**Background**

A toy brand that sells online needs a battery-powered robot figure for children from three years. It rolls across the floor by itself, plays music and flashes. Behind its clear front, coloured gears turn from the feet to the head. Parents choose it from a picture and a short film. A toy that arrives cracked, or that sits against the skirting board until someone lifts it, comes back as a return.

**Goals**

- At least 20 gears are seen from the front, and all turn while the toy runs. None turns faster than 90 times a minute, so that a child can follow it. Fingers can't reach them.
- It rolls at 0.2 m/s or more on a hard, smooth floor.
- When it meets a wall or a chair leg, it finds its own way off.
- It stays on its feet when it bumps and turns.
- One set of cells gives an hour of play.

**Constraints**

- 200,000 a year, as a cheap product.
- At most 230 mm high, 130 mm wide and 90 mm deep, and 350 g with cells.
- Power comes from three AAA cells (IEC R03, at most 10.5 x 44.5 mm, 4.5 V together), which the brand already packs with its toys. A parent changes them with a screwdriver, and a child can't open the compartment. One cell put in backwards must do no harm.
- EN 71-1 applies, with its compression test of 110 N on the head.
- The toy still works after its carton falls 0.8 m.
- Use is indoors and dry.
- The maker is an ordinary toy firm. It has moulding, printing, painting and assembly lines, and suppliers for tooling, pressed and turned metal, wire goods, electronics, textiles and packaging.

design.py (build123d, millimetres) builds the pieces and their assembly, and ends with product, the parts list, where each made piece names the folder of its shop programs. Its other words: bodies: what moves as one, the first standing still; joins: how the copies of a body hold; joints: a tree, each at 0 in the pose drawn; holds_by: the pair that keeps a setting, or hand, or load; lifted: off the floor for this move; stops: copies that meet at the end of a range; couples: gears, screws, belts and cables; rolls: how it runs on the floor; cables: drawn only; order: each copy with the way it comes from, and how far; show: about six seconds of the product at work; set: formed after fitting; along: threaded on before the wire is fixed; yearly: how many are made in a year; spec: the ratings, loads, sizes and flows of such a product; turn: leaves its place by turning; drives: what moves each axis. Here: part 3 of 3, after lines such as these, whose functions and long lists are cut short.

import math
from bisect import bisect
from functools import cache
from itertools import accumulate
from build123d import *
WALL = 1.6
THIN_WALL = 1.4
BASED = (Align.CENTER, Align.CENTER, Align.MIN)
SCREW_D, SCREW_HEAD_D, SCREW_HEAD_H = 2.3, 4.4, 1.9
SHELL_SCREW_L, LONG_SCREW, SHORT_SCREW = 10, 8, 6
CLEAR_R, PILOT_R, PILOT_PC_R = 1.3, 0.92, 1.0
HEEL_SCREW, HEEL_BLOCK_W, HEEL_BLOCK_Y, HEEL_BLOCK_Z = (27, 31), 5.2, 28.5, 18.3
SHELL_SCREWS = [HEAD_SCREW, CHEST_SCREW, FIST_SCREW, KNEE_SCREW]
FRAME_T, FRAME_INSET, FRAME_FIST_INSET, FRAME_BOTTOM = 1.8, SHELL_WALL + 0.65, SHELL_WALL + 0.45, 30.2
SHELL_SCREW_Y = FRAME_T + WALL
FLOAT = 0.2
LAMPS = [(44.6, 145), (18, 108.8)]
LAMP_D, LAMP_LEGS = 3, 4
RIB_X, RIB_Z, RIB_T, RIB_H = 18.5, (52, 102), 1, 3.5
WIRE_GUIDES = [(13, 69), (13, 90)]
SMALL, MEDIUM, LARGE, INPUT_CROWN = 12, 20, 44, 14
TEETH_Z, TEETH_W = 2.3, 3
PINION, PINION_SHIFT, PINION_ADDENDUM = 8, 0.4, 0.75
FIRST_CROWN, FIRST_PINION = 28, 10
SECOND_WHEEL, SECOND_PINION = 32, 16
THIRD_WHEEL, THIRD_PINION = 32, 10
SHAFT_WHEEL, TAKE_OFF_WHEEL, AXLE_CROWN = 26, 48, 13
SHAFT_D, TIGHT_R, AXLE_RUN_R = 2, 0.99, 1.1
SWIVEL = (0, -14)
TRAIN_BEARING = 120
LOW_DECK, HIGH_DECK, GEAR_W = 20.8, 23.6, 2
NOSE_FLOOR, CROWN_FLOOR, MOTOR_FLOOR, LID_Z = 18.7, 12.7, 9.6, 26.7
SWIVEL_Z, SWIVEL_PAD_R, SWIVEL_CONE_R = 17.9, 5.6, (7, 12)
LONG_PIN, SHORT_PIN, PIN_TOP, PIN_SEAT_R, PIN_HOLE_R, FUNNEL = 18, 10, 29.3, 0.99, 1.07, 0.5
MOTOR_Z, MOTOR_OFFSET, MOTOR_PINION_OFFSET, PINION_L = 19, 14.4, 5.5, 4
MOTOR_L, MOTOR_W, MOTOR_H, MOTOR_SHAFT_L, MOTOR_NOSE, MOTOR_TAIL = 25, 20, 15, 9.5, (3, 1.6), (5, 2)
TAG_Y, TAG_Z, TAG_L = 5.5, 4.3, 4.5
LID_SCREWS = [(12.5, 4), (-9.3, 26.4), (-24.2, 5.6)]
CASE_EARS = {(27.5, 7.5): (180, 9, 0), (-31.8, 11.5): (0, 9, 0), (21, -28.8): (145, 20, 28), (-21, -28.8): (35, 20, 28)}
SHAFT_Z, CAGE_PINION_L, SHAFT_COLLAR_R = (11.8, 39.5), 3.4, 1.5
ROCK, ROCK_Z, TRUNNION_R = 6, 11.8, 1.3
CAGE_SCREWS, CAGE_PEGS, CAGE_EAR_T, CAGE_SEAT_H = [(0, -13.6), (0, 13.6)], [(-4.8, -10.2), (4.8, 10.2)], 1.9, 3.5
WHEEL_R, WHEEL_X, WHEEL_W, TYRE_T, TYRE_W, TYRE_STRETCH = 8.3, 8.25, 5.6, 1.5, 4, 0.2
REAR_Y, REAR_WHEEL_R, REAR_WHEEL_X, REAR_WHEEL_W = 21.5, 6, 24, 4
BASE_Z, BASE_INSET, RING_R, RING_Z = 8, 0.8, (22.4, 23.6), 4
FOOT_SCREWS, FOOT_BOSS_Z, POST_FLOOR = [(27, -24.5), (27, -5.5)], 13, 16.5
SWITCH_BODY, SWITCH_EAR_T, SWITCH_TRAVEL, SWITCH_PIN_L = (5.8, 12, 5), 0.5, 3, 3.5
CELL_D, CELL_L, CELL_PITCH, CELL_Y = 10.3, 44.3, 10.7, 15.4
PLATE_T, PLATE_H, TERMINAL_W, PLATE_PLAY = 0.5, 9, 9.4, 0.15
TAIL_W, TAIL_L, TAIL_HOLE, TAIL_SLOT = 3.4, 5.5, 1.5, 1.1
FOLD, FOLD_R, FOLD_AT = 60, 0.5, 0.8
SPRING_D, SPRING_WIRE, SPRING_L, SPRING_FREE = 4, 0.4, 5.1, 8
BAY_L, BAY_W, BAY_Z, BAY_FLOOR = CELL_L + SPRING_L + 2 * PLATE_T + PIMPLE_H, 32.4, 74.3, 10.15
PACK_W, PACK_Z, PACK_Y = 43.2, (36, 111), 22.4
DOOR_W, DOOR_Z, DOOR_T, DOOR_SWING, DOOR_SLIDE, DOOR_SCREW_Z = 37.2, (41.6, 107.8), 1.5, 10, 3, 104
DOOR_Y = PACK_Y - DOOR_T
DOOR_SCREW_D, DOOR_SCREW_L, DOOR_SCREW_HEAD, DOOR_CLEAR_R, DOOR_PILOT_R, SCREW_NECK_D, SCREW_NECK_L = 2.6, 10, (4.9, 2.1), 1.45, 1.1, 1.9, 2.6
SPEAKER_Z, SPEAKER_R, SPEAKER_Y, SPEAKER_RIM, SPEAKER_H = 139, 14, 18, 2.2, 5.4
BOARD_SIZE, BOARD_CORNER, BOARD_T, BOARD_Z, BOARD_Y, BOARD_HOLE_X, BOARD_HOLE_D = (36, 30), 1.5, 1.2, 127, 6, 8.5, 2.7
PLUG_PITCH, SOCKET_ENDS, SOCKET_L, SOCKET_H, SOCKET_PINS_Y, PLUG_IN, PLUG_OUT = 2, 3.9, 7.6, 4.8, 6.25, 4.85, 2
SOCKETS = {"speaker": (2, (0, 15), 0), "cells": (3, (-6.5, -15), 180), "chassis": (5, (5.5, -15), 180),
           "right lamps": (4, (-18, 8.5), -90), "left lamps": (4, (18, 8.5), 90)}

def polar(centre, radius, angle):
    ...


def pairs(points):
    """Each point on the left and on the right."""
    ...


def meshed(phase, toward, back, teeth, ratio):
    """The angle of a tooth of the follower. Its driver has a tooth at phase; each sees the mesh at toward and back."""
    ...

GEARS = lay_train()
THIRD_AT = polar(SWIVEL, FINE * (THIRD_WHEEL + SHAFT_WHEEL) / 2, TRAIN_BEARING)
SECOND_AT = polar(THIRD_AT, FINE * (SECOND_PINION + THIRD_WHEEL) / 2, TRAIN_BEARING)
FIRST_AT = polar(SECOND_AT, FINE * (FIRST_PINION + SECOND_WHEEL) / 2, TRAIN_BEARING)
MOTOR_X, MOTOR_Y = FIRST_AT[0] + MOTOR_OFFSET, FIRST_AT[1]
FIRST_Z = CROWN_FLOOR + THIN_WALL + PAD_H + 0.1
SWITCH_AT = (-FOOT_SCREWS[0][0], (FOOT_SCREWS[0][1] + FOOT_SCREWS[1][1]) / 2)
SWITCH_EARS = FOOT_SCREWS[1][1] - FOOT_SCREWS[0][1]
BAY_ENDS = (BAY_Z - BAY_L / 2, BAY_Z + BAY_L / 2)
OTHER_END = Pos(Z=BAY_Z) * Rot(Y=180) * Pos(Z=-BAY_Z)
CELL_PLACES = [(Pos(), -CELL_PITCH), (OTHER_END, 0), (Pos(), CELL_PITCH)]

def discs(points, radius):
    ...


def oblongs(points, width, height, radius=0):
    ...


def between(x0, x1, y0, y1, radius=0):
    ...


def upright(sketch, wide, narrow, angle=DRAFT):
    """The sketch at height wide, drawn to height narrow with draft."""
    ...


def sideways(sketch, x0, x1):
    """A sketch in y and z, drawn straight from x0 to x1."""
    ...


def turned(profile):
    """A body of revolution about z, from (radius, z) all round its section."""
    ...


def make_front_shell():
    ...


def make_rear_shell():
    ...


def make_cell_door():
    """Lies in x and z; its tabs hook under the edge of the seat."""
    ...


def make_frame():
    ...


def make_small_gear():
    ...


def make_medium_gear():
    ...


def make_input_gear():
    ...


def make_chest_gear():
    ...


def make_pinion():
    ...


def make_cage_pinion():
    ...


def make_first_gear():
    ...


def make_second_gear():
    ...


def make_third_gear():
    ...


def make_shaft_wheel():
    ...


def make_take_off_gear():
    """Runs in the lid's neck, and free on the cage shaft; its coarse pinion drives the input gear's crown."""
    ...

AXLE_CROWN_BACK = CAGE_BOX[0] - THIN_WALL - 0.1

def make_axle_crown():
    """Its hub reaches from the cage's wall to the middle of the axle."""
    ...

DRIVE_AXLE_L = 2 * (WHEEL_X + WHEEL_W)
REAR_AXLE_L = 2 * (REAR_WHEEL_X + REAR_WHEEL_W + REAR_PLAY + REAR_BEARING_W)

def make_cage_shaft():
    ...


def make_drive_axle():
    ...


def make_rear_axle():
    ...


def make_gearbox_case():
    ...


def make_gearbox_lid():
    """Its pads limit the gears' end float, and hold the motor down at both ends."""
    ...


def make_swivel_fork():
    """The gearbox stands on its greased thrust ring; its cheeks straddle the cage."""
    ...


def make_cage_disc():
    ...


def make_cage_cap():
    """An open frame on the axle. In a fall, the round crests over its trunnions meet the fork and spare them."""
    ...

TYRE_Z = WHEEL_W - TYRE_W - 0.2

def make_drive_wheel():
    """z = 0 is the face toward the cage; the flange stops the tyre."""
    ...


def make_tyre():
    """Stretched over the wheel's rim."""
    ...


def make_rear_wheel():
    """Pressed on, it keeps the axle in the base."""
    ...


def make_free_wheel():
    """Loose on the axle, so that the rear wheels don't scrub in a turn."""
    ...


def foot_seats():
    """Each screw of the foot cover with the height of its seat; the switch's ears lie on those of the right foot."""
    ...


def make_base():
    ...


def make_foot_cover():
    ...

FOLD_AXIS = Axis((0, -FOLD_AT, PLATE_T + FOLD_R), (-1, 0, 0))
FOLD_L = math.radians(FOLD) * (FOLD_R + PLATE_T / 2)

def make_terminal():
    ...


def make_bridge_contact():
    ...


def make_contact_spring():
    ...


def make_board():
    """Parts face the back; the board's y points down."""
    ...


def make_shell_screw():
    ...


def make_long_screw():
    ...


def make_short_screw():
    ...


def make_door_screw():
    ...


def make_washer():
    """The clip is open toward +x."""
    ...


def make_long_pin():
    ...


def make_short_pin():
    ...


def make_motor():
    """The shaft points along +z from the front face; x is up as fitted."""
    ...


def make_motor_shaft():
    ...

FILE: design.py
def make_capacitor():
    """A ceramic disc whose two legs lie on the motor's tags."""
    with BuildPart() as capacitor:
        add(sideways(discs([(0, 0.25)], 2), -1, 1))
        with Locations(Location((0, 0, 0.25), (90, 0, 0))):
            Cylinder(0.25, 2 * TAG_Y + 1)
    return capacitor.part


def make_switch():
    """z = 0 is the underside of its ears; the knob points down."""
    width, length, height = SWITCH_BODY
    with BuildPart() as switch:
        extrude(oblongs([(0, 0)], width, SWITCH_EARS + 4.6, 1), SWITCH_EAR_T)
        Box(width, length, height, align=BASED)
        with Locations(*[(0, y, height) for y in (-SWITCH_TRAVEL, 0, SWITCH_TRAVEL)]):
            Box(0.9, 0.4, SWITCH_PIN_L, align=BASED)
        extrude(discs([(0, -SWITCH_EARS / 2), (0, SWITCH_EARS / 2)], CLEAR_R), SWITCH_EAR_T, mode=Mode.SUBTRACT)
        Box(3.1, 3 + SWITCH_TRAVEL + 0.1, 1, align=BASED, mode=Mode.SUBTRACT)
        with Locations((0, 0, 0.9)):
            Box(4.1, 6 + SWITCH_TRAVEL + 0.1, 2.2, align=BASED, mode=Mode.SUBTRACT)
    return switch.part


def make_switch_knob():
    with BuildPart() as knob:
        with Locations((0, 0, -7)):
            Box(3, 3, 8, align=BASED)
        with Locations((0, 0, 1)):
            Box(4, 6, 2, align=BASED)
    return knob.part


SPEAKER_TAGS = pairs([(1.8, -10)])


def make_speaker():
    """z = 0 is the face of its rim, +z its magnet."""
    with BuildPart() as speaker:
        add(turned([(0, 1.2), (SPEAKER_R - 1.5, 0.4), (SPEAKER_R - 1.5, 0), (SPEAKER_R, 0), (SPEAKER_R, SPEAKER_RIM), (7, SPEAKER_RIM + 0.6),
                    (6.5, SPEAKER_H), (0, SPEAKER_H)]))
        add(upright(oblongs(SPEAKER_TAGS, 2, 2.4), SPEAKER_RIM, SPEAKER_RIM + 1, 0))
    return speaker.part


def make_lamp():
    with BuildPart() as lamp:
        Cylinder(1.9, 1, align=BASED)
        Cylinder(LAMP_D / 2, 3.66, align=BASED)
        with Locations((0, 0, 3.66)):
            Sphere(LAMP_D / 2)
        with Locations((0, 0, -LAMP_LEGS)):
            Box(3, 0.5, LAMP_LEGS, align=BASED)
    return lamp.part


def socket_width(name):
    return (SOCKETS[name][0] - 1) * PLUG_PITCH + SOCKET_ENDS


def plug_nose(name, tight):
    """The rib on top keys it in the socket's slot."""
    half = socket_width(name) / 2 - 0.6 + tight
    with BuildPart() as nose:
        add(upright(between(-half, half, 0, PLUG_IN), 0.6 - tight, SOCKET_H - 0.6 + tight, 0))
        add(upright(between(-0.5, 0.5, 0, PLUG_IN), SOCKET_H / 2, SOCKET_H, 0))
    return nose.part


def make_socket(name):
    """It lies on z = 0, with its mouth at y = 0 facing -y; the pins are left out"""
    half = socket_width(name) / 2
    with BuildPart() as socket:
        extrude(between(-half, half, 0, SOCKET_L), SOCKET_H)
        add(plug_nose(name, 0), mode=Mode.SUBTRACT)
    return socket.part


def make_plug(name):
    half = socket_width(name) / 2
    with BuildPart() as plug:
        add([upright(between(-half, half, -PLUG_OUT, 0), 0.3, SOCKET_H, 0), plug_nose(name, 0.01)])
    return plug.part


def make_cell():
    r = CELL_D / 2
    return turned([(0, 0), (r - 0.4, 0), (r, 0.5), (r, CELL_L - 1.7), (r - 0.4, CELL_L - 1.2), (1.85, CELL_L - 1.2), (1.85, CELL_L), (0, CELL_L)])


# Where everything stands

def facing_front(x, y, z, turn=0):
    return Location((x, y, z), (90, 0, 0)) * Rot(Z=turn)


def facing_back(x, y, z):
    return Location((x, y, z), (-90, 0, 0))


def facing_aside(hand, x, y, z, turn=0):
    return Location((hand * x, y, z), (0, hand * 90, 0)) * Rot(Z=turn)


def on_post(*names):
    return [facing_front(GEARS[name]["at"][0], -FLOAT, GEARS[name]["at"][1], GEARS[name]["phase"]) for name in names]


def on_board(name):
    _, (x, z), turn = SOCKETS[name]
    return facing_back(x, BOARD_Y + BOARD_T, BOARD_Z + z) * Rot(Z=turn)


# Tooth phases of the gearbox, from the input gear's crown back to the motor
OUT, HOME = TRAIN_BEARING, TRAIN_BEARING + 180

TAKE_OFF_PHASE = meshed(0, 0, 90, PINION, 0)
THIRD_PHASE = meshed(TAKE_OFF_PHASE, OUT, HOME, THIRD_PINION, -TAKE_OFF_WHEEL / THIRD_PINION)
SHAFT_PHASE = meshed(THIRD_PHASE, HOME, OUT, SHAFT_WHEEL, -THIRD_WHEEL / SHAFT_WHEEL)
SECOND_PHASE = meshed(THIRD_PHASE, OUT, HOME, SECOND_PINION, -THIRD_WHEEL / SECOND_PINION)
FIRST_PHASE = meshed(SECOND_PHASE, OUT, HOME, FIRST_PINION, -SECOND_WHEEL / FIRST_PINION)
MOTOR_PHASE = meshed(FIRST_PHASE, 0, 180, PINION, -FIRST_CROWN / PINION)
AXLE_PHASE = meshed(0, 0, 0, AXLE_CROWN, 0)

CAGE = Pos(*SWIVEL)
MOTOR = facing_aside(-1, -MOTOR_X, MOTOR_Y, MOTOR_Z)
SWITCH = Pos(*SWITCH_AT, FOOT_BOSS_Z - SWITCH_EAR_T)
TERMINAL = Pos(-CELL_PITCH, BAY_FLOOR, BAY_ENDS[0])
BRIDGE = Pos(CELL_PITCH / 2, BAY_FLOOR, BAY_ENDS[0])
SPRINGS = [end * Pos(x, CELL_Y, BAY_ENDS[0] + PLATE_T) for end, x in CELL_PLACES]

COLOURS = {"blue": "#62cdf2", "pink": "#f272ae", "orange": "#f57f2e", "yellow": "#f4ec86", "green": "#a5e06c", "purple": "#a474d6",
           "light blue": "#7fd6f7"}
GEAR_PIECES = {"Input gear": ["input"], "Chest gear": ["chest"],
               "Medium gear pink": ["right ankle", "left knee"], "Medium gear light blue": ["left ankle", "right thigh"],
               "Medium gear purple": ["right knee", "left thigh"], "Medium gear yellow": ["belly", "neck"],
               "Medium gear green": ["right shoulder", "left shoulder"], "Medium gear orange": ["right eye", "left eye"],
               "Small gear purple": ["right waist", "left waist", "right forearm", "left forearm"],
               "Small gear pink": ["right upper arm", "left upper arm"], "Small gear orange": ["right elbow", "left elbow"]}
GEAR_COPY = {name: f"{piece}-{k}" for piece, names in GEAR_PIECES.items() for k, name in enumerate(names, 1)}

if __name__ == "__main__":
    medium_gear, small_gear = make_medium_gear(), make_small_gear()
    drive_wheel, tyre, lamp_socket, lamp_plug = make_drive_wheel(), make_tyre(), make_socket("left lamps"), make_plug("left lamps")
    terminal, bridge_contact, contact_spring, cell, lamp = make_terminal(), make_bridge_contact(), make_contact_spring(), make_cell(), make_lamp()
    shell_screw, long_screw, short_screw, short_pin = make_shell_screw(), make_long_screw(), make_short_screw(), make_short_pin()
    assembly = Compound(children=[
        Location() * make_front_shell(),  # Front shell-1
        Location() * make_rear_shell(),  # Rear shell-1
        Location() * make_frame(),  # Frame-1
        Location() * make_base(),  # Base-1
        Location() * make_foot_cover(),  # Foot cover-1
        Location() * make_cell_door(),  # Cell door-1
        on_post("input")[0] * make_input_gear(),  # Input gear-1
        on_post("chest")[0] * make_chest_gear(),  # Chest gear-1
        *[place * medium_gear for place in on_post(*GEAR_PIECES["Medium gear pink"])],  # Medium gear pink
        *[place * medium_gear for place in on_post(*GEAR_PIECES["Medium gear light blue"])],  # Medium gear light blue
        *[place * medium_gear for place in on_post(*GEAR_PIECES["Medium gear purple"])],  # Medium gear purple
        *[place * medium_gear for place in on_post(*GEAR_PIECES["Medium gear yellow"])],  # Medium gear yellow
        *[place * medium_gear for place in on_post(*GEAR_PIECES["Medium gear green"])],  # Medium gear green
        *[place * medium_gear for place in on_post(*GEAR_PIECES["Medium gear orange"])],  # Medium gear orange
        *[place * small_gear for place in on_post(*GEAR_PIECES["Small gear purple"])],  # Small gear purple
        *[place * small_gear for place in on_post(*GEAR_PIECES["Small gear pink"])],  # Small gear pink
        *[place * small_gear for place in on_post(*GEAR_PIECES["Small gear orange"])],  # Small gear orange
        Location() * make_gearbox_case(),  # Gearbox case-1
        Location() * make_gearbox_lid(),  # Gearbox lid-1
        MOTOR * make_motor(),  # Motor-1
        MOTOR * make_motor_shaft(),  # Motor rotor-1
        Pos(MOTOR_X + MOTOR_L + TAG_L - 1.2, MOTOR_Y, MOTOR_Z + TAG_Z + 0.2) * make_capacitor(),  # Capacitor-1
        MOTOR * Pos(Z=MOTOR_OFFSET - MOTOR_PINION_OFFSET - PINION_L) * Rot(Z=MOTOR_PHASE) * make_pinion(),  # Pinion-1
        Pos(*SWIVEL, SHAFT_Z[0]) * make_cage_pinion(),  # Cage pinion-1
        Pos(*FIRST_AT, FIRST_Z) * Rot(Z=FIRST_PHASE) * make_first_gear(),  # First gear-1
        Pos(*SECOND_AT, LOW_DECK) * Rot(Z=SECOND_PHASE) * make_second_gear(),  # Second gear-1
        Pos(*THIRD_AT, LOW_DECK) * Rot(Z=THIRD_PHASE) * make_third_gear(),  # Third gear-1
        Pos(*SWIVEL, LOW_DECK) * Rot(Z=SHAFT_PHASE) * make_shaft_wheel(),  # Shaft wheel-1
        Pos(*SWIVEL, HIGH_DECK) * Rot(Z=TAKE_OFF_PHASE) * make_take_off_gear(),  # Take-off gear-1
        Pos(*FIRST_AT, PIN_TOP - LONG_PIN) * make_long_pin(),  # Long pin-1
        *[Pos(*at, PIN_TOP - SHORT_PIN) * short_pin for at in (SECOND_AT, THIRD_AT)],  # Short pin
        Pos(*SWIVEL, SHAFT_Z[0]) * make_cage_shaft(),  # Cage shaft-1
        CAGE * make_swivel_fork(),  # Swivel fork-1
        CAGE * make_cage_disc(),  # Cage disc-1
        CAGE * make_cage_cap(),  # Cage cap-1
        CAGE * facing_aside(1, -DRIVE_AXLE_L / 2, 0, WHEEL_R) * make_drive_axle(),  # Drive axle-1
        CAGE * facing_aside(-1, -AXLE_CROWN_BACK, 0, WHEEL_R, AXLE_PHASE) * make_axle_crown(),  # Axle crown-1
        *[CAGE * facing_aside(hand, WHEEL_X, 0, WHEEL_R) * drive_wheel for hand in (-1, 1)],  # Drive wheel
        *[CAGE * facing_aside(hand, WHEEL_X + TYRE_Z, 0, WHEEL_R) * tyre for hand in (-1, 1)],  # Tyre
        facing_aside(1, -REAR_AXLE_L / 2, REAR_Y, REAR_WHEEL_R) * make_rear_axle(),  # Rear axle-1
        facing_aside(1, REAR_WHEEL_X, REAR_Y, REAR_WHEEL_R) * make_rear_wheel(),  # Rear wheel-1
        facing_aside(-1, REAR_WHEEL_X, REAR_Y, REAR_WHEEL_R) * make_free_wheel(),  # Free wheel-1
        SWITCH * make_switch(),  # Switch-1
        SWITCH * Pos(Y=-SWITCH_TRAVEL / 2) * make_switch_knob(),  # Switch knob-1
        *[place * terminal for place in (TERMINAL, OTHER_END * TERMINAL)],  # Terminal
        *[place * bridge_contact for place in (BRIDGE, OTHER_END * BRIDGE)],  # Bridge contact
        *[place * contact_spring for place in SPRINGS],  # Contact spring
        *[place * Pos(Z=SPRING_L) * cell for place in SPRINGS],  # Cell
        facing_back(0, BOARD_Y, BOARD_Z) * make_board(),  # Sound board-1
        on_board("speaker") * make_socket("speaker"),  # Speaker socket-1
        on_board("speaker") * make_plug("speaker"),  # Speaker plug-1
        on_board("cells") * make_socket("cells"),  # Supply socket-1
        on_board("cells") * make_plug("cells"),  # Supply plug-1
        on_board("chassis") * make_socket("chassis"),  # Chassis socket-1
        on_board("chassis") * make_plug("chassis"),  # Chassis plug-1
        *[on_board(name) * lamp_socket for name in ("right lamps", "left lamps")],  # Light socket
        *[on_board(name) * lamp_plug for name in ("right lamps", "left lamps")],  # Light plug
        facing_front(0, SPEAKER_Y, SPEAKER_Z) * make_speaker(),  # Speaker-1
        *[facing_front(x, FRAME_T + 1, z, 90 if z > BOARD_Z else 0) * lamp for x, z in pairs(LAMPS)],  # Lamp
        *[facing_back(x, SHELL_SCREW_Y, z) * shell_screw for x, z in pairs(SHELL_SCREWS)],  # Shell screw
        *[Pos(*at, BASE_Z) * Rot(X=180) * long_screw for at in pairs([HEEL_SCREW])],  # Heel screw
        *[Pos(*at, z - WALL) * Rot(X=180) * long_screw for at, z in foot_seats()],  # Foot screw
        *[Pos(*at, LID_Z) * long_screw for at in CASE_EARS],  # Gearbox screw
        facing_back(0, PACK_Y, DOOR_SCREW_Z) * make_door_screw(),  # Door screw-1
        facing_back(0, PACK_Y - SCREW_NECK_L + 0.1, DOOR_SCREW_Z) * make_washer(),  # Door washer-1
        *[Pos(*at, LID_Z + THIN_WALL) * long_screw for at in LID_SCREWS],  # Lid screw
        *[CAGE * Pos(*at, WHEEL_R + CAGE_SEAT_H) * long_screw for at in CAGE_SCREWS],  # Cage screw
        *[facing_back(x, BOARD_Y + BOARD_T, z) * short_screw for x, z in pairs([(BOARD_HOLE_X, BOARD_Z)])],  # Board screw
    ])


# The product

UP, DOWN, AHEAD, ASTERN, LEFT, RIGHT = [0, 0, 1], [0, 0, -1], [0, -1, 0], [0, 1, 0], [1, 0, 0], [-1, 0, 0]
WIRE_D, WIRE_Y, CELL_WIRE_Y, LOOP_Y = 0.9, 3.3, 5.2, 13.3


def copies(piece, count):
    return [f"{piece}-{k}" for k in range(1, count + 1)]


def moulded(folder, material, colour):
    return {"folder": folder, "material": material, "finish": f"{COLOURS.get(colour, colour)} plastic"}


def put(names, way, travel):
    return {"put": [names] if isinstance(names, str) else names, "from": way, "travel": travel}


def group(name, first, *steps):
    return {"group": name, "steps": [{"put": [first] if isinstance(first, str) else first}, *steps]}


def hinge(name, at, axis, on="figure"):
    return {"name": name, "type": "hinge", "on": on, "moves": name, "at": list(at), "axis": axis}


def mesh(follows, drive, ratio, *between_copies):
    return {"follows": follows, "drive": drive, "ratio": ratio, "between": list(between_copies)}


def lead(colour, *way):
    return {"d": WIRE_D, "finish": f"{colour} plastic", "through": [["figure", list(at), list(heading)] for at, heading in way]}


def into_plug(name, way):
    """The end of a lead, crimped into one way of a plug."""
    place = on_board(name) * Pos((way - (SOCKETS[name][0] + 1) / 2) * PLUG_PITCH, -PLUG_OUT, SOCKET_H / 2)
    return tuple(place.position), tuple((place * Pos(Y=1)).position - place.position)


def up_the_leg(x):
    return ((x, WIRE_Y, RIB_Z[0]), UP), ((x, WIRE_Y, WIRE_GUIDES[1][1] + 3), UP)


def turn_back(x0, x1, z, way):
    """Half a turn ahead of the cell bay, from going up (way 1) or down (-1)."""
    return (((x0, CELL_WIRE_Y, z), (0, 0, way)), (((x0 + x1) / 2, CELL_WIRE_Y, z + way * abs(x1 - x0) / 2), LEFT if x1 > x0 else RIGHT),
            ((x1, CELL_WIRE_Y, z), (0, 0, -way)))


def from_tail(place):
    """The start of a lead, along the folded tail of a terminal."""
    at = (place * Pos(FOLD_AXIS.position) * Rot(X=-FOLD) * Pos(0, FOLD_AT + FOLD_L + 0.5 - TAIL_L, -FOLD_R - PLATE_T)).position
    return (at.X, at.Y, at.Z), (0, -math.cos(math.radians(FOLD)), math.copysign(math.sin(math.radians(FOLD)), BAY_Z - at.Z))


def leads():
    """The leads to cells and speaker lie in loops, so that they can be plugged in with the rear shell held 45 mm off."""
    pin_z = FOOT_BOSS_Z - SWITCH_EAR_T + SWITCH_BODY[2] + SWITCH_PIN_L
    wires = [lead("black", from_tail(TERMINAL), ((-CELL_PITCH, CELL_WIRE_Y, 64), UP), *turn_back(-CELL_PITCH, -4.5, 80, 1),
                  *turn_back(-4.5, 1.7, 60, -1), ((1.7, CELL_WIRE_Y, 84), UP), ((-8.5, CELL_WIRE_Y, 101), UP), into_plug("cells", 3)),
             lead("red", from_tail(OTHER_END * TERMINAL), ((CELL_PITCH, CELL_WIRE_Y, 84), DOWN), *turn_back(CELL_PITCH, 4.5, 60, -1),
                  ((4.5, CELL_WIRE_Y, 85), UP), ((-4.5, CELL_WIRE_Y, 101), UP), into_plug("cells", 1))]
    for k, colour in enumerate(("black", "red")):
        tag_x, tag_y, tag_z = MOTOR_X + MOTOR_L + TAG_L, MOTOR_Y + (2 * k - 1) * TAG_Y, MOTOR_Z + TAG_Z
        wires.append(lead(colour, ((tag_x, tag_y, tag_z), LEFT), ((tag_x + 3.5, tag_y, tag_z + 3.5), UP),
                          ((22 + 3 * k, 7 + 3 * k, 39), (-0.5, -0.5, 0.7)), *up_the_leg(14.7 + 1.8 * k), into_plug("chassis", 2 - k)))
        pin_y, x, z = SWITCH_AT[1] + k * SWITCH_TRAVEL, -32.2 + 1.1 * k, pin_z + 4.4 - 1.1 * k
        wires.append(lead("red", ((SWITCH_AT[0], pin_y, pin_z), UP), ((x, pin_y + 6, z), ASTERN), ((x, 0, z), ASTERN), ((x, 3.6, z + 3.6), UP),
                          *up_the_leg(-16.5 + 1.8 * k), ((-11, WIRE_Y, 98.5 - 1.8 * k), LEFT), ((-3, WIRE_Y, 98.5 - 1.8 * k), LEFT),
                          ((1.5 + 2 * k, WIRE_Y + 1, 103), (0, 0.4, 0.9)), into_plug("chassis", 5 - k)))
        (tag_x, tag_z), hand = SPEAKER_TAGS[k], 2 * k - 1
        wires.append(lead("white", ((tag_x, SPEAKER_Y - SPEAKER_RIM - 1, SPEAKER_Z + tag_z), AHEAD),
                          ((tag_x, LOOP_Y - 2, SPEAKER_Z + tag_z - 3.5), DOWN), ((hand * 8, LOOP_Y - 1, 121), (hand, 0, 0)),
                          ((hand * 14, LOOP_Y, 128), UP), ((hand * 14, LOOP_Y, 146), UP), ((hand * 7, LOOP_Y - 3, 153), (-hand, 0, 0)),
                          into_plug("speaker", k + 1)))
        # A lamp's cathode goes to an outer way of its plug, and its anode to the way beside it.
        for x, z in pairs(LAMPS):
            hand, apart = math.copysign(1, x), 1.2 - 2.4 * k
            plug, way = "left lamps" if x > 0 else "right lamps", k + 1 if (x > 0) == (z > BOARD_Z) else 4 - k
            if z > BOARD_Z:
                run = ((x - hand * 0.25, 4, z + apart), (-hand, 0, 0)), ((hand * 30, 4, 142 + apart), (-hand * 0.9, 0, -0.4))
            else:
                run = (((x - hand * apart, 4, z + 0.25), UP), ((hand * (20 + 1.4 * k), WIRE_Y, 126), UP),
                       ((hand * (23.2 + 0.6 * k), 6, 131.8 + 2 * k), (0, 0.9, 0.4)))
            wires.append(lead(("blue", "yellow")[k], *run, into_plug(plug, way)))
    return wires


HARNESSES = {"Speaker": "speaker", "Supply": "cells", "Chassis": "chassis", "Light": "left lamps"}
CONNECTIONS = [(f"{piece} socket-{k}", f"{piece} plug-{k}") for piece, k in (*((piece, 1) for piece in HARNESSES), ("Light", 2))]
MOTOR_NAME = "brushed DC motor size 130 with knurled shaft, 3-6 V, at 4.5 V: 9400 rpm at most unloaded, 7500 rpm at 0.2 A, 0.7 A stalled"
SWITCH_NAME = "slide switch 1P2T with detent and two ears, 2 A 12 V"

product = {
    "name": "Transparent gear robot",
    "yearly": 200000,
    "pieces": {
        "Front shell": {"folder": "front_shell", "material": "PC", "finish": "clear"},
        "Rear shell": moulded("rear_shell", "ABS", "blue"),
        "Frame": moulded("frame", "ABS", "blue"),
        "Base": moulded("base", "ABS", "blue"),
        "Foot cover": moulded("foot_cover", "ABS", "blue"),
        "Cell door": moulded("cell_door", "ABS", "blue"),
        "Input gear": moulded("input_gear", "ABS", "orange"),
        "Chest gear": moulded("chest_gear", "ABS", "pink"),
        **{f"Medium gear {colour}": moulded("medium_gear", "ABS", colour)
           for colour in ("pink", "light blue", "purple", "yellow", "green", "orange")},
        **{f"Small gear {colour}": moulded("small_gear", "ABS", colour) for colour in ("purple", "pink", "orange")},
        "Gearbox case": moulded("gearbox_case", "ABS", "black"),
        "Gearbox lid": moulded("gearbox_lid", "ABS", "black"),
        "Pinion": moulded("pinion", "acetal (POM)", "white"),
        "Cage pinion": moulded("cage_pinion", "acetal (POM)", "white"),
        "First gear": moulded("first_gear", "acetal (POM)", "white"),
        "Second gear": moulded("second_gear", "acetal (POM)", "white"),
        "Third gear": moulded("third_gear", "acetal (POM)", "white"),
        "Shaft wheel": moulded("shaft_wheel", "acetal (POM)", "white"),
        "Take-off gear": moulded("take_off_gear", "acetal (POM)", "white"),
        "Axle crown": moulded("axle_crown", "acetal (POM)", "white"),
        "Swivel fork": moulded("swivel_fork", "acetal (POM)", "white"),
        "Cage disc": moulded("cage_disc", "ABS", "blue"),
        "Cage cap": moulded("cage_cap", "acetal (POM)", "white"),
        "Drive wheel": moulded("drive_wheel", "ABS", "blue"),
        "Tyre": {"folder": "tyre", "material": "TPE", "finish": "light grey rubber"},
        "Rear wheel": moulded("rear_wheel", "ABS", "blue"),
        "Free wheel": moulded("free_wheel", "ABS", "blue"),
        "Cage shaft": {"folder": "cage_shaft", "material": "cold-heading steel C10C", "finish": "nickel"},
        "Drive axle": {"folder": "drive_axle", "material": "cold-heading steel C10C", "finish": "nickel"},
        "Rear axle": {"folder": "rear_axle", "material": "cold-heading steel C10C", "finish": "nickel"},
        "Terminal": {"folder": "terminal", "material": "steel DC01", "finish": "nickel", "set": True},
        "Bridge contact": {"folder": "bridge_contact", "material": "steel DC01", "finish": "nickel", "set": True},
        "Contact spring": {"folder": "contact_spring", "material": "spring steel", "finish": "nickel"},
        "Sound board": {"folder": "sound_board", "material": "FR4", "finish": "green plastic"},
        "Motor": {"bought": MOTOR_NAME, "material": "steel", "finish": "zinc steel", "grams": 16},
        "Motor rotor": {"bought": MOTOR_NAME, "material": "steel", "finish": "steel", "grams": 0.8},
        "Capacitor": {"bought": "ceramic disc capacitor 100 nF 50 V", "finish": "#c8823c plastic", "grams": 0.2},
        "Switch": {"bought": SWITCH_NAME, "material": "steel", "finish": "nickel", "grams": 1},
        "Switch knob": {"bought": SWITCH_NAME, "finish": "black plastic", "grams": 0.2},
        "Speaker": {"bought": "speaker 28 mm, 8 ohm 0.5 W", "finish": "black plastic", "grams": 5},
        "Lamp": {"bought": "self-flashing RGB LED 3 mm, 3-4.5 V, 20 mA", "finish": "clear", "grams": 0.15},
        **{f"{piece} socket": {"bought": f"side-entry header JST S{SOCKETS[name][0]}B-PH-K, 2 A", "finish": "white plastic", "grams": 0.25}
           for piece, name in HARNESSES.items()},
        **{f"{piece} plug": {"bought": f"crimp plug JST PHR-{SOCKETS[name][0]}, 2 A", "finish": "white plastic", "grams": 0.2}
           for piece, name in HARNESSES.items()},
        "Cell": {"bought": "CELL AAA"},
        "Long pin": {"bought": f"ISO2338 {SHAFT_D}x{LONG_PIN}"},
        "Short pin": {"bought": f"ISO2338 {SHAFT_D}x{SHORT_PIN}"},
        **{f"{where} screw": {"bought": f"TAPPING {SCREW_D}x{LONG_SCREW}"} for where in ("Heel", "Foot", "Gearbox", "Lid", "Cage")},
        "Shell screw": {"bought": f"TAPPING {SCREW_D}x{SHELL_SCREW_L}"},
        "Board screw": {"bought": f"TAPPING {SCREW_D}x{SHORT_SCREW}"},
        "Door screw": {"bought": f"captive tapping screw {DOOR_SCREW_D}x{DOOR_SCREW_L}, pan head, neck {SCREW_NECK_D}x{SCREW_NECK_L}",
                       "material": "steel", "finish": "nickel", "grams": 0.6,
                       "threads": [{"male": True, "d": DOOR_SCREW_D, "pitch": -1.17, "from": [0, 0, -SCREW_NECK_L], "to": [0, 0, -DOOR_SCREW_L]}]},
        "Door washer": {"bought": f"DIN6799 {SCREW_NECK_D}"},
    },
    "bodies": {
        "figure": ["Front shell-1", "Rear shell-1", "Frame-1", "Base-1"],
        "motor": ["Motor rotor-1", "Pinion-1"],
        "first gear": ["First gear-1"],
        "second gear": ["Second gear-1"],
        "third gear": ["Third gear-1"],
        "cage shaft": ["Cage shaft-1", "Shaft wheel-1", "Cage pinion-1"],
        "take-off": ["Take-off gear-1"],
        "swivel": ["Swivel fork-1"],
        "rock": ["Cage disc-1", "Cage cap-1", *copies("Cage screw", 2)],
        "drive wheels": ["Drive axle-1", "Axle crown-1", *copies("Drive wheel", 2), *copies("Tyre", 2)],
        "rear wheels": ["Rear axle-1", "Rear wheel-1"],
        "free wheel": ["Free wheel-1"],
        "switch": ["Switch knob-1"],
        **{name: [copy] for name, copy in GEAR_COPY.items()},
    },
    "joins": [
        ["Pinion-1", "Motor rotor-1", "press"], ["Cage pinion-1", "Cage shaft-1", "press"], ["Shaft wheel-1", "Cage shaft-1", "press"],
        ["Axle crown-1", "Drive axle-1", "press"],
        *[[wheel, "Drive axle-1", "press"] for wheel in copies("Drive wheel", 2)],
        *[[tyre, wheel, "press"] for tyre, wheel in zip(copies("Tyre", 2), copies("Drive wheel", 2))],
        ["Rear wheel-1", "Rear axle-1", "press"],
        *[[pin, "Gearbox case-1", "press"] for pin in ("Long pin-1", *copies("Short pin", 2))],
        ["Cage cap-1", "Swivel fork-1", "snap"], ["Door washer-1", "Door screw-1", "snap"],
        *[[socket, "Sound board-1", "solder"] for socket, _ in CONNECTIONS],
        *[[plug, socket, "press"] for socket, plug in CONNECTIONS],
        *[[contact, "Rear shell-1", "stake"] for contact in copies("Terminal", 2) + copies("Bridge contact", 2)],
        *[[spring, contact, "solder"]
          for spring, contact in zip(copies("Contact spring", 3), ("Terminal-1", "Bridge contact-2", "Bridge contact-1"))],
        *[[lamp, "Frame-1", "glue"] for lamp in copies("Lamp", 4)],
        *[[copy, "Frame-1", "snap"] for copy in GEAR_COPY.values()],
        ["Speaker-1", "Rear shell-1", "glue"], ["Capacitor-1", "Motor-1", "solder"],
    ],
    "joints": [
        hinge("motor", (MOTOR_X, MOTOR_Y, MOTOR_Z), LEFT),
        hinge("first gear", (*FIRST_AT, LOW_DECK), UP),
        hinge("second gear", (*SECOND_AT, HIGH_DECK), UP),
        hinge("third gear", (*THIRD_AT, HIGH_DECK), UP),
        hinge("cage shaft", (*SWIVEL, LOW_DECK), UP),
        hinge("take-off", (*SWIVEL, LID_Z), UP),
        hinge("swivel", (*SWIVEL, SWIVEL_Z), UP),
        # The floor keeps the cage level; it rocks as the body leans and lifts a rear wheel.
        {**hinge("rock", (*SWIVEL, ROCK_Z), ASTERN, on="swivel"), "range": [-ROCK, ROCK], "holds_by": "load", "lifted": True},
        hinge("drive wheels", (*SWIVEL, WHEEL_R), LEFT, on="rock"),
        hinge("rear wheels", (0, REAR_Y, REAR_WHEEL_R), LEFT),
        hinge("free wheel", (-REAR_WHEEL_X - REAR_WHEEL_W / 2, REAR_Y, REAR_WHEEL_R), LEFT),
        *[hinge(name, (gear["at"][0], -TEETH_Z - TEETH_W / 2, gear["at"][1]), AHEAD) for name, gear in GEARS.items()],
        {"name": "switch", "type": "slide", "on": "figure", "moves": "switch", "at": [*SWITCH_AT, FOOT_BOSS_Z], "axis": ASTERN,
         "range": [0, SWITCH_TRAVEL], "holds_by": ["Switch knob-1", "Switch-1"]},
    ],
    "stops": [*({"joint": "switch", "at": end, "between": ["Switch knob-1", "Switch-1"]} for end in (0, SWITCH_TRAVEL)),
              *({"joint": "rock", "at": end, "between": ["Cage cap-1", "Swivel fork-1"]} for end in (-ROCK, ROCK))],
    "couples": [
        mesh("first gear", "motor", PINION / FIRST_CROWN, "First gear-1", "Pinion-1"),
        mesh("second gear", "first gear", -FIRST_PINION / SECOND_WHEEL, "Second gear-1", "First gear-1"),
        mesh("third gear", "second gear", -SECOND_PINION / THIRD_WHEEL, "Third gear-1", "Second gear-1"),
        mesh("cage shaft", "third gear", -THIRD_WHEEL / SHAFT_WHEEL, "Shaft wheel-1", "Third gear-1"),
        # The cage is a differential: the wheels follow the shaft less the swivel, so that held wheels swing the cage round
        mesh("drive wheels", "cage shaft", -PINION / AXLE_CROWN, "Axle crown-1", "Cage pinion-1"),
        mesh("take-off", "third gear", -THIRD_PINION / TAKE_OFF_WHEEL, "Take-off gear-1", "Third gear-1"),
        mesh("input", "take-off", -PINION / INPUT_CROWN, "Input gear-1", "Take-off gear-1"),
        # Belly and chest gear are each driven from both sides; only the left side is listed
        *[mesh(name, gear["driver"], -GEARS[gear["driver"]]["teeth"] / gear["teeth"], GEAR_COPY[name], GEAR_COPY[gear["driver"]])
          for name, gear in GEARS.items() if gear["driver"]],
    ],
    # Peak: what three cells get from the motor at a stall.
    "drives": [{"joint": "motor", "by": ["Motor-1", "Motor rotor-1"], "rated": 0.0005, "peak": 0.0025, "speed": 45000}],
    "rolls": {"along": AHEAD, "wheels": [["drive wheels", "Tyre-1"], ["drive wheels", "Tyre-2"],
                                         ["rear wheels", "Rear wheel-1"], ["free wheel", "Free wheel-1"]],
              "driven_by": "drive wheels"},
    # One rail: 4.5 V from three AAA cells, 0.35 A running and about 1 A with the motor stalled at a sound peak, on 28 AWG leads and 2 A plugs.
    # Cells -> supply plug -> resettable fuse 1.1 A -> chassis plug -> slide switch, which cuts everything below
    # -> chassis plug -> a MOSFET that blocks reversed cells.
    # Motor, 0.2 A: two leads of the chassis plug, through a resettable fuse that holds 0.25 A and that a stall trips; a diode
    # on the board and a capacitor on its tags.
    # Speaker, 8 ohm, 0.24 A at its peaks: two leads of the speaker plug, from the rail through 10 ohm to a transistor that the sound chip drives.
    # Four self-flashing RGB lamps, 11 mA each: two to a light plug, from the switched rail and to a resistor.
    # Each lead is crimped into its plug; its soldered end is relieved by a bead of hot melt, which is not drawn
    "cables": leads(),
    "order": [
        group("drive axle", "Drive axle-1", put("Axle crown-1", LEFT, 20), put("Drive wheel-1", RIGHT, 10), put("Drive wheel-2", LEFT, 10),
              put("Tyre-1", RIGHT, 8), put("Tyre-2", LEFT, 8)),
        group("cage", "Cage disc-1", put("@drive axle", UP, 15), put("Cage cap-1", UP, 15), put(copies("Cage screw", 2), UP, 15)),
        group("cage shaft", "Cage shaft-1", put("Cage pinion-1", DOWN, 8), put("Swivel fork-1", UP, 30)),
        group("motor", ["Motor-1", "Motor rotor-1"], put("Pinion-1", RIGHT, 8), put("Capacitor-1", UP, 8)),
        # The shaft's lower end stands on an anvil while its wheel is pressed on.
        group("gearbox", "Gearbox case-1", put(["Long pin-1", *copies("Short pin", 2)], UP, 18), put("@cage shaft", DOWN, 36), put("Shaft wheel-1", UP, 22),
              put("First gear-1", UP, 18), put("@motor", UP, 20), put("Third gear-1", UP, 12), put("Second gear-1", UP, 12),
              put("Take-off gear-1", UP, 20), put("Gearbox lid-1", UP, 20), put(copies("Lid screw", 3), UP, 12), put("@cage", DOWN, 12)),
        group("chassis", "Base-1", put(["Rear wheel-1", "Free wheel-1"], UP, 15), put("Rear axle-1", RIGHT, 75),
              put("@gearbox", UP, 30), put(copies("Gearbox screw", 4), UP, 12),
              put(["Switch-1", "Switch knob-1"], UP, 25), put("Foot cover-1", UP, 32), put(copies("Foot screw", 4), DOWN, 20)),
        group("board", "Sound board-1", put([socket for socket, _ in CONNECTIONS], ASTERN, 8)),
        group("frame", "Frame-1", put(copies("Lamp", 4), ASTERN, 12), put("@board", ASTERN, 8), put(copies("Board screw", 2), ASTERN, 10),
              put("Light plug-1", RIGHT, 8), put("Light plug-2", LEFT, 8), *[put(GEAR_COPY[name], AHEAD, 14) for name in GEARS]),
        group("works", "@chassis", put("@frame", UP, 20), put("Chassis plug-1", DOWN, 8)),
        group("minus contact", "Terminal-1", put("Contact spring-1", UP, 8)),
        group("upper bridge", "Bridge contact-2", put("Contact spring-2", DOWN, 8)),
        group("lower bridge", "Bridge contact-1", put("Contact spring-3", UP, 8)),
        group("back", "Rear shell-1", *[put(contact, ASTERN, 22) for contact in ("@minus contact", "@upper bridge", "@lower bridge", "Terminal-2")],
              put("Speaker-1", AHEAD, 22)),
        group("door", "Cell door-1", put("Door screw-1", ASTERN, 14), put("Door washer-1", RIGHT, 6)),
        {"put": ["Front shell-1"]},
        put("@works", ASTERN, 60), put("Supply plug-1", DOWN, 8), put("Speaker plug-1", UP, 8), put("@back", ASTERN, 45),
        put(copies("Shell screw", 8), ASTERN, 30), put(copies("Heel screw", 2), DOWN, 16),
        *[put(cell, ASTERN, 16) for cell in copies("Cell", 3)],
        {"put": ["@door"], "turn": {"at": [0, DOOR_Y, DOOR_Z[0]], "axis": RIGHT, "angle": DOOR_SWING},
         "path": [[0, *polar((0, 0), DOOR_SLIDE, 90 - DOOR_SWING)], [0, 14, 0]]},
    ],
    "show": [
        {"move": {"switch": SWITCH_TRAVEL}, "seconds": 0.4},
        {"light": True, "seconds": 0.4},
        {"move": {"motor": 32400}, "seconds": 2.6, "steady": True},
        {"move": {"swivel": 360}, "seconds": 0.8},
        {"move": {"motor": 57600}, "seconds": 2, "steady": True},
    ],
    "spec": {"size": [115, 80, 210], "grams": 300, "volts": 4.5,
             "loads": [{"on": "Front shell-1", "newtons": 110, "way": DOWN, "at": [0, -2, 208]}]},
}
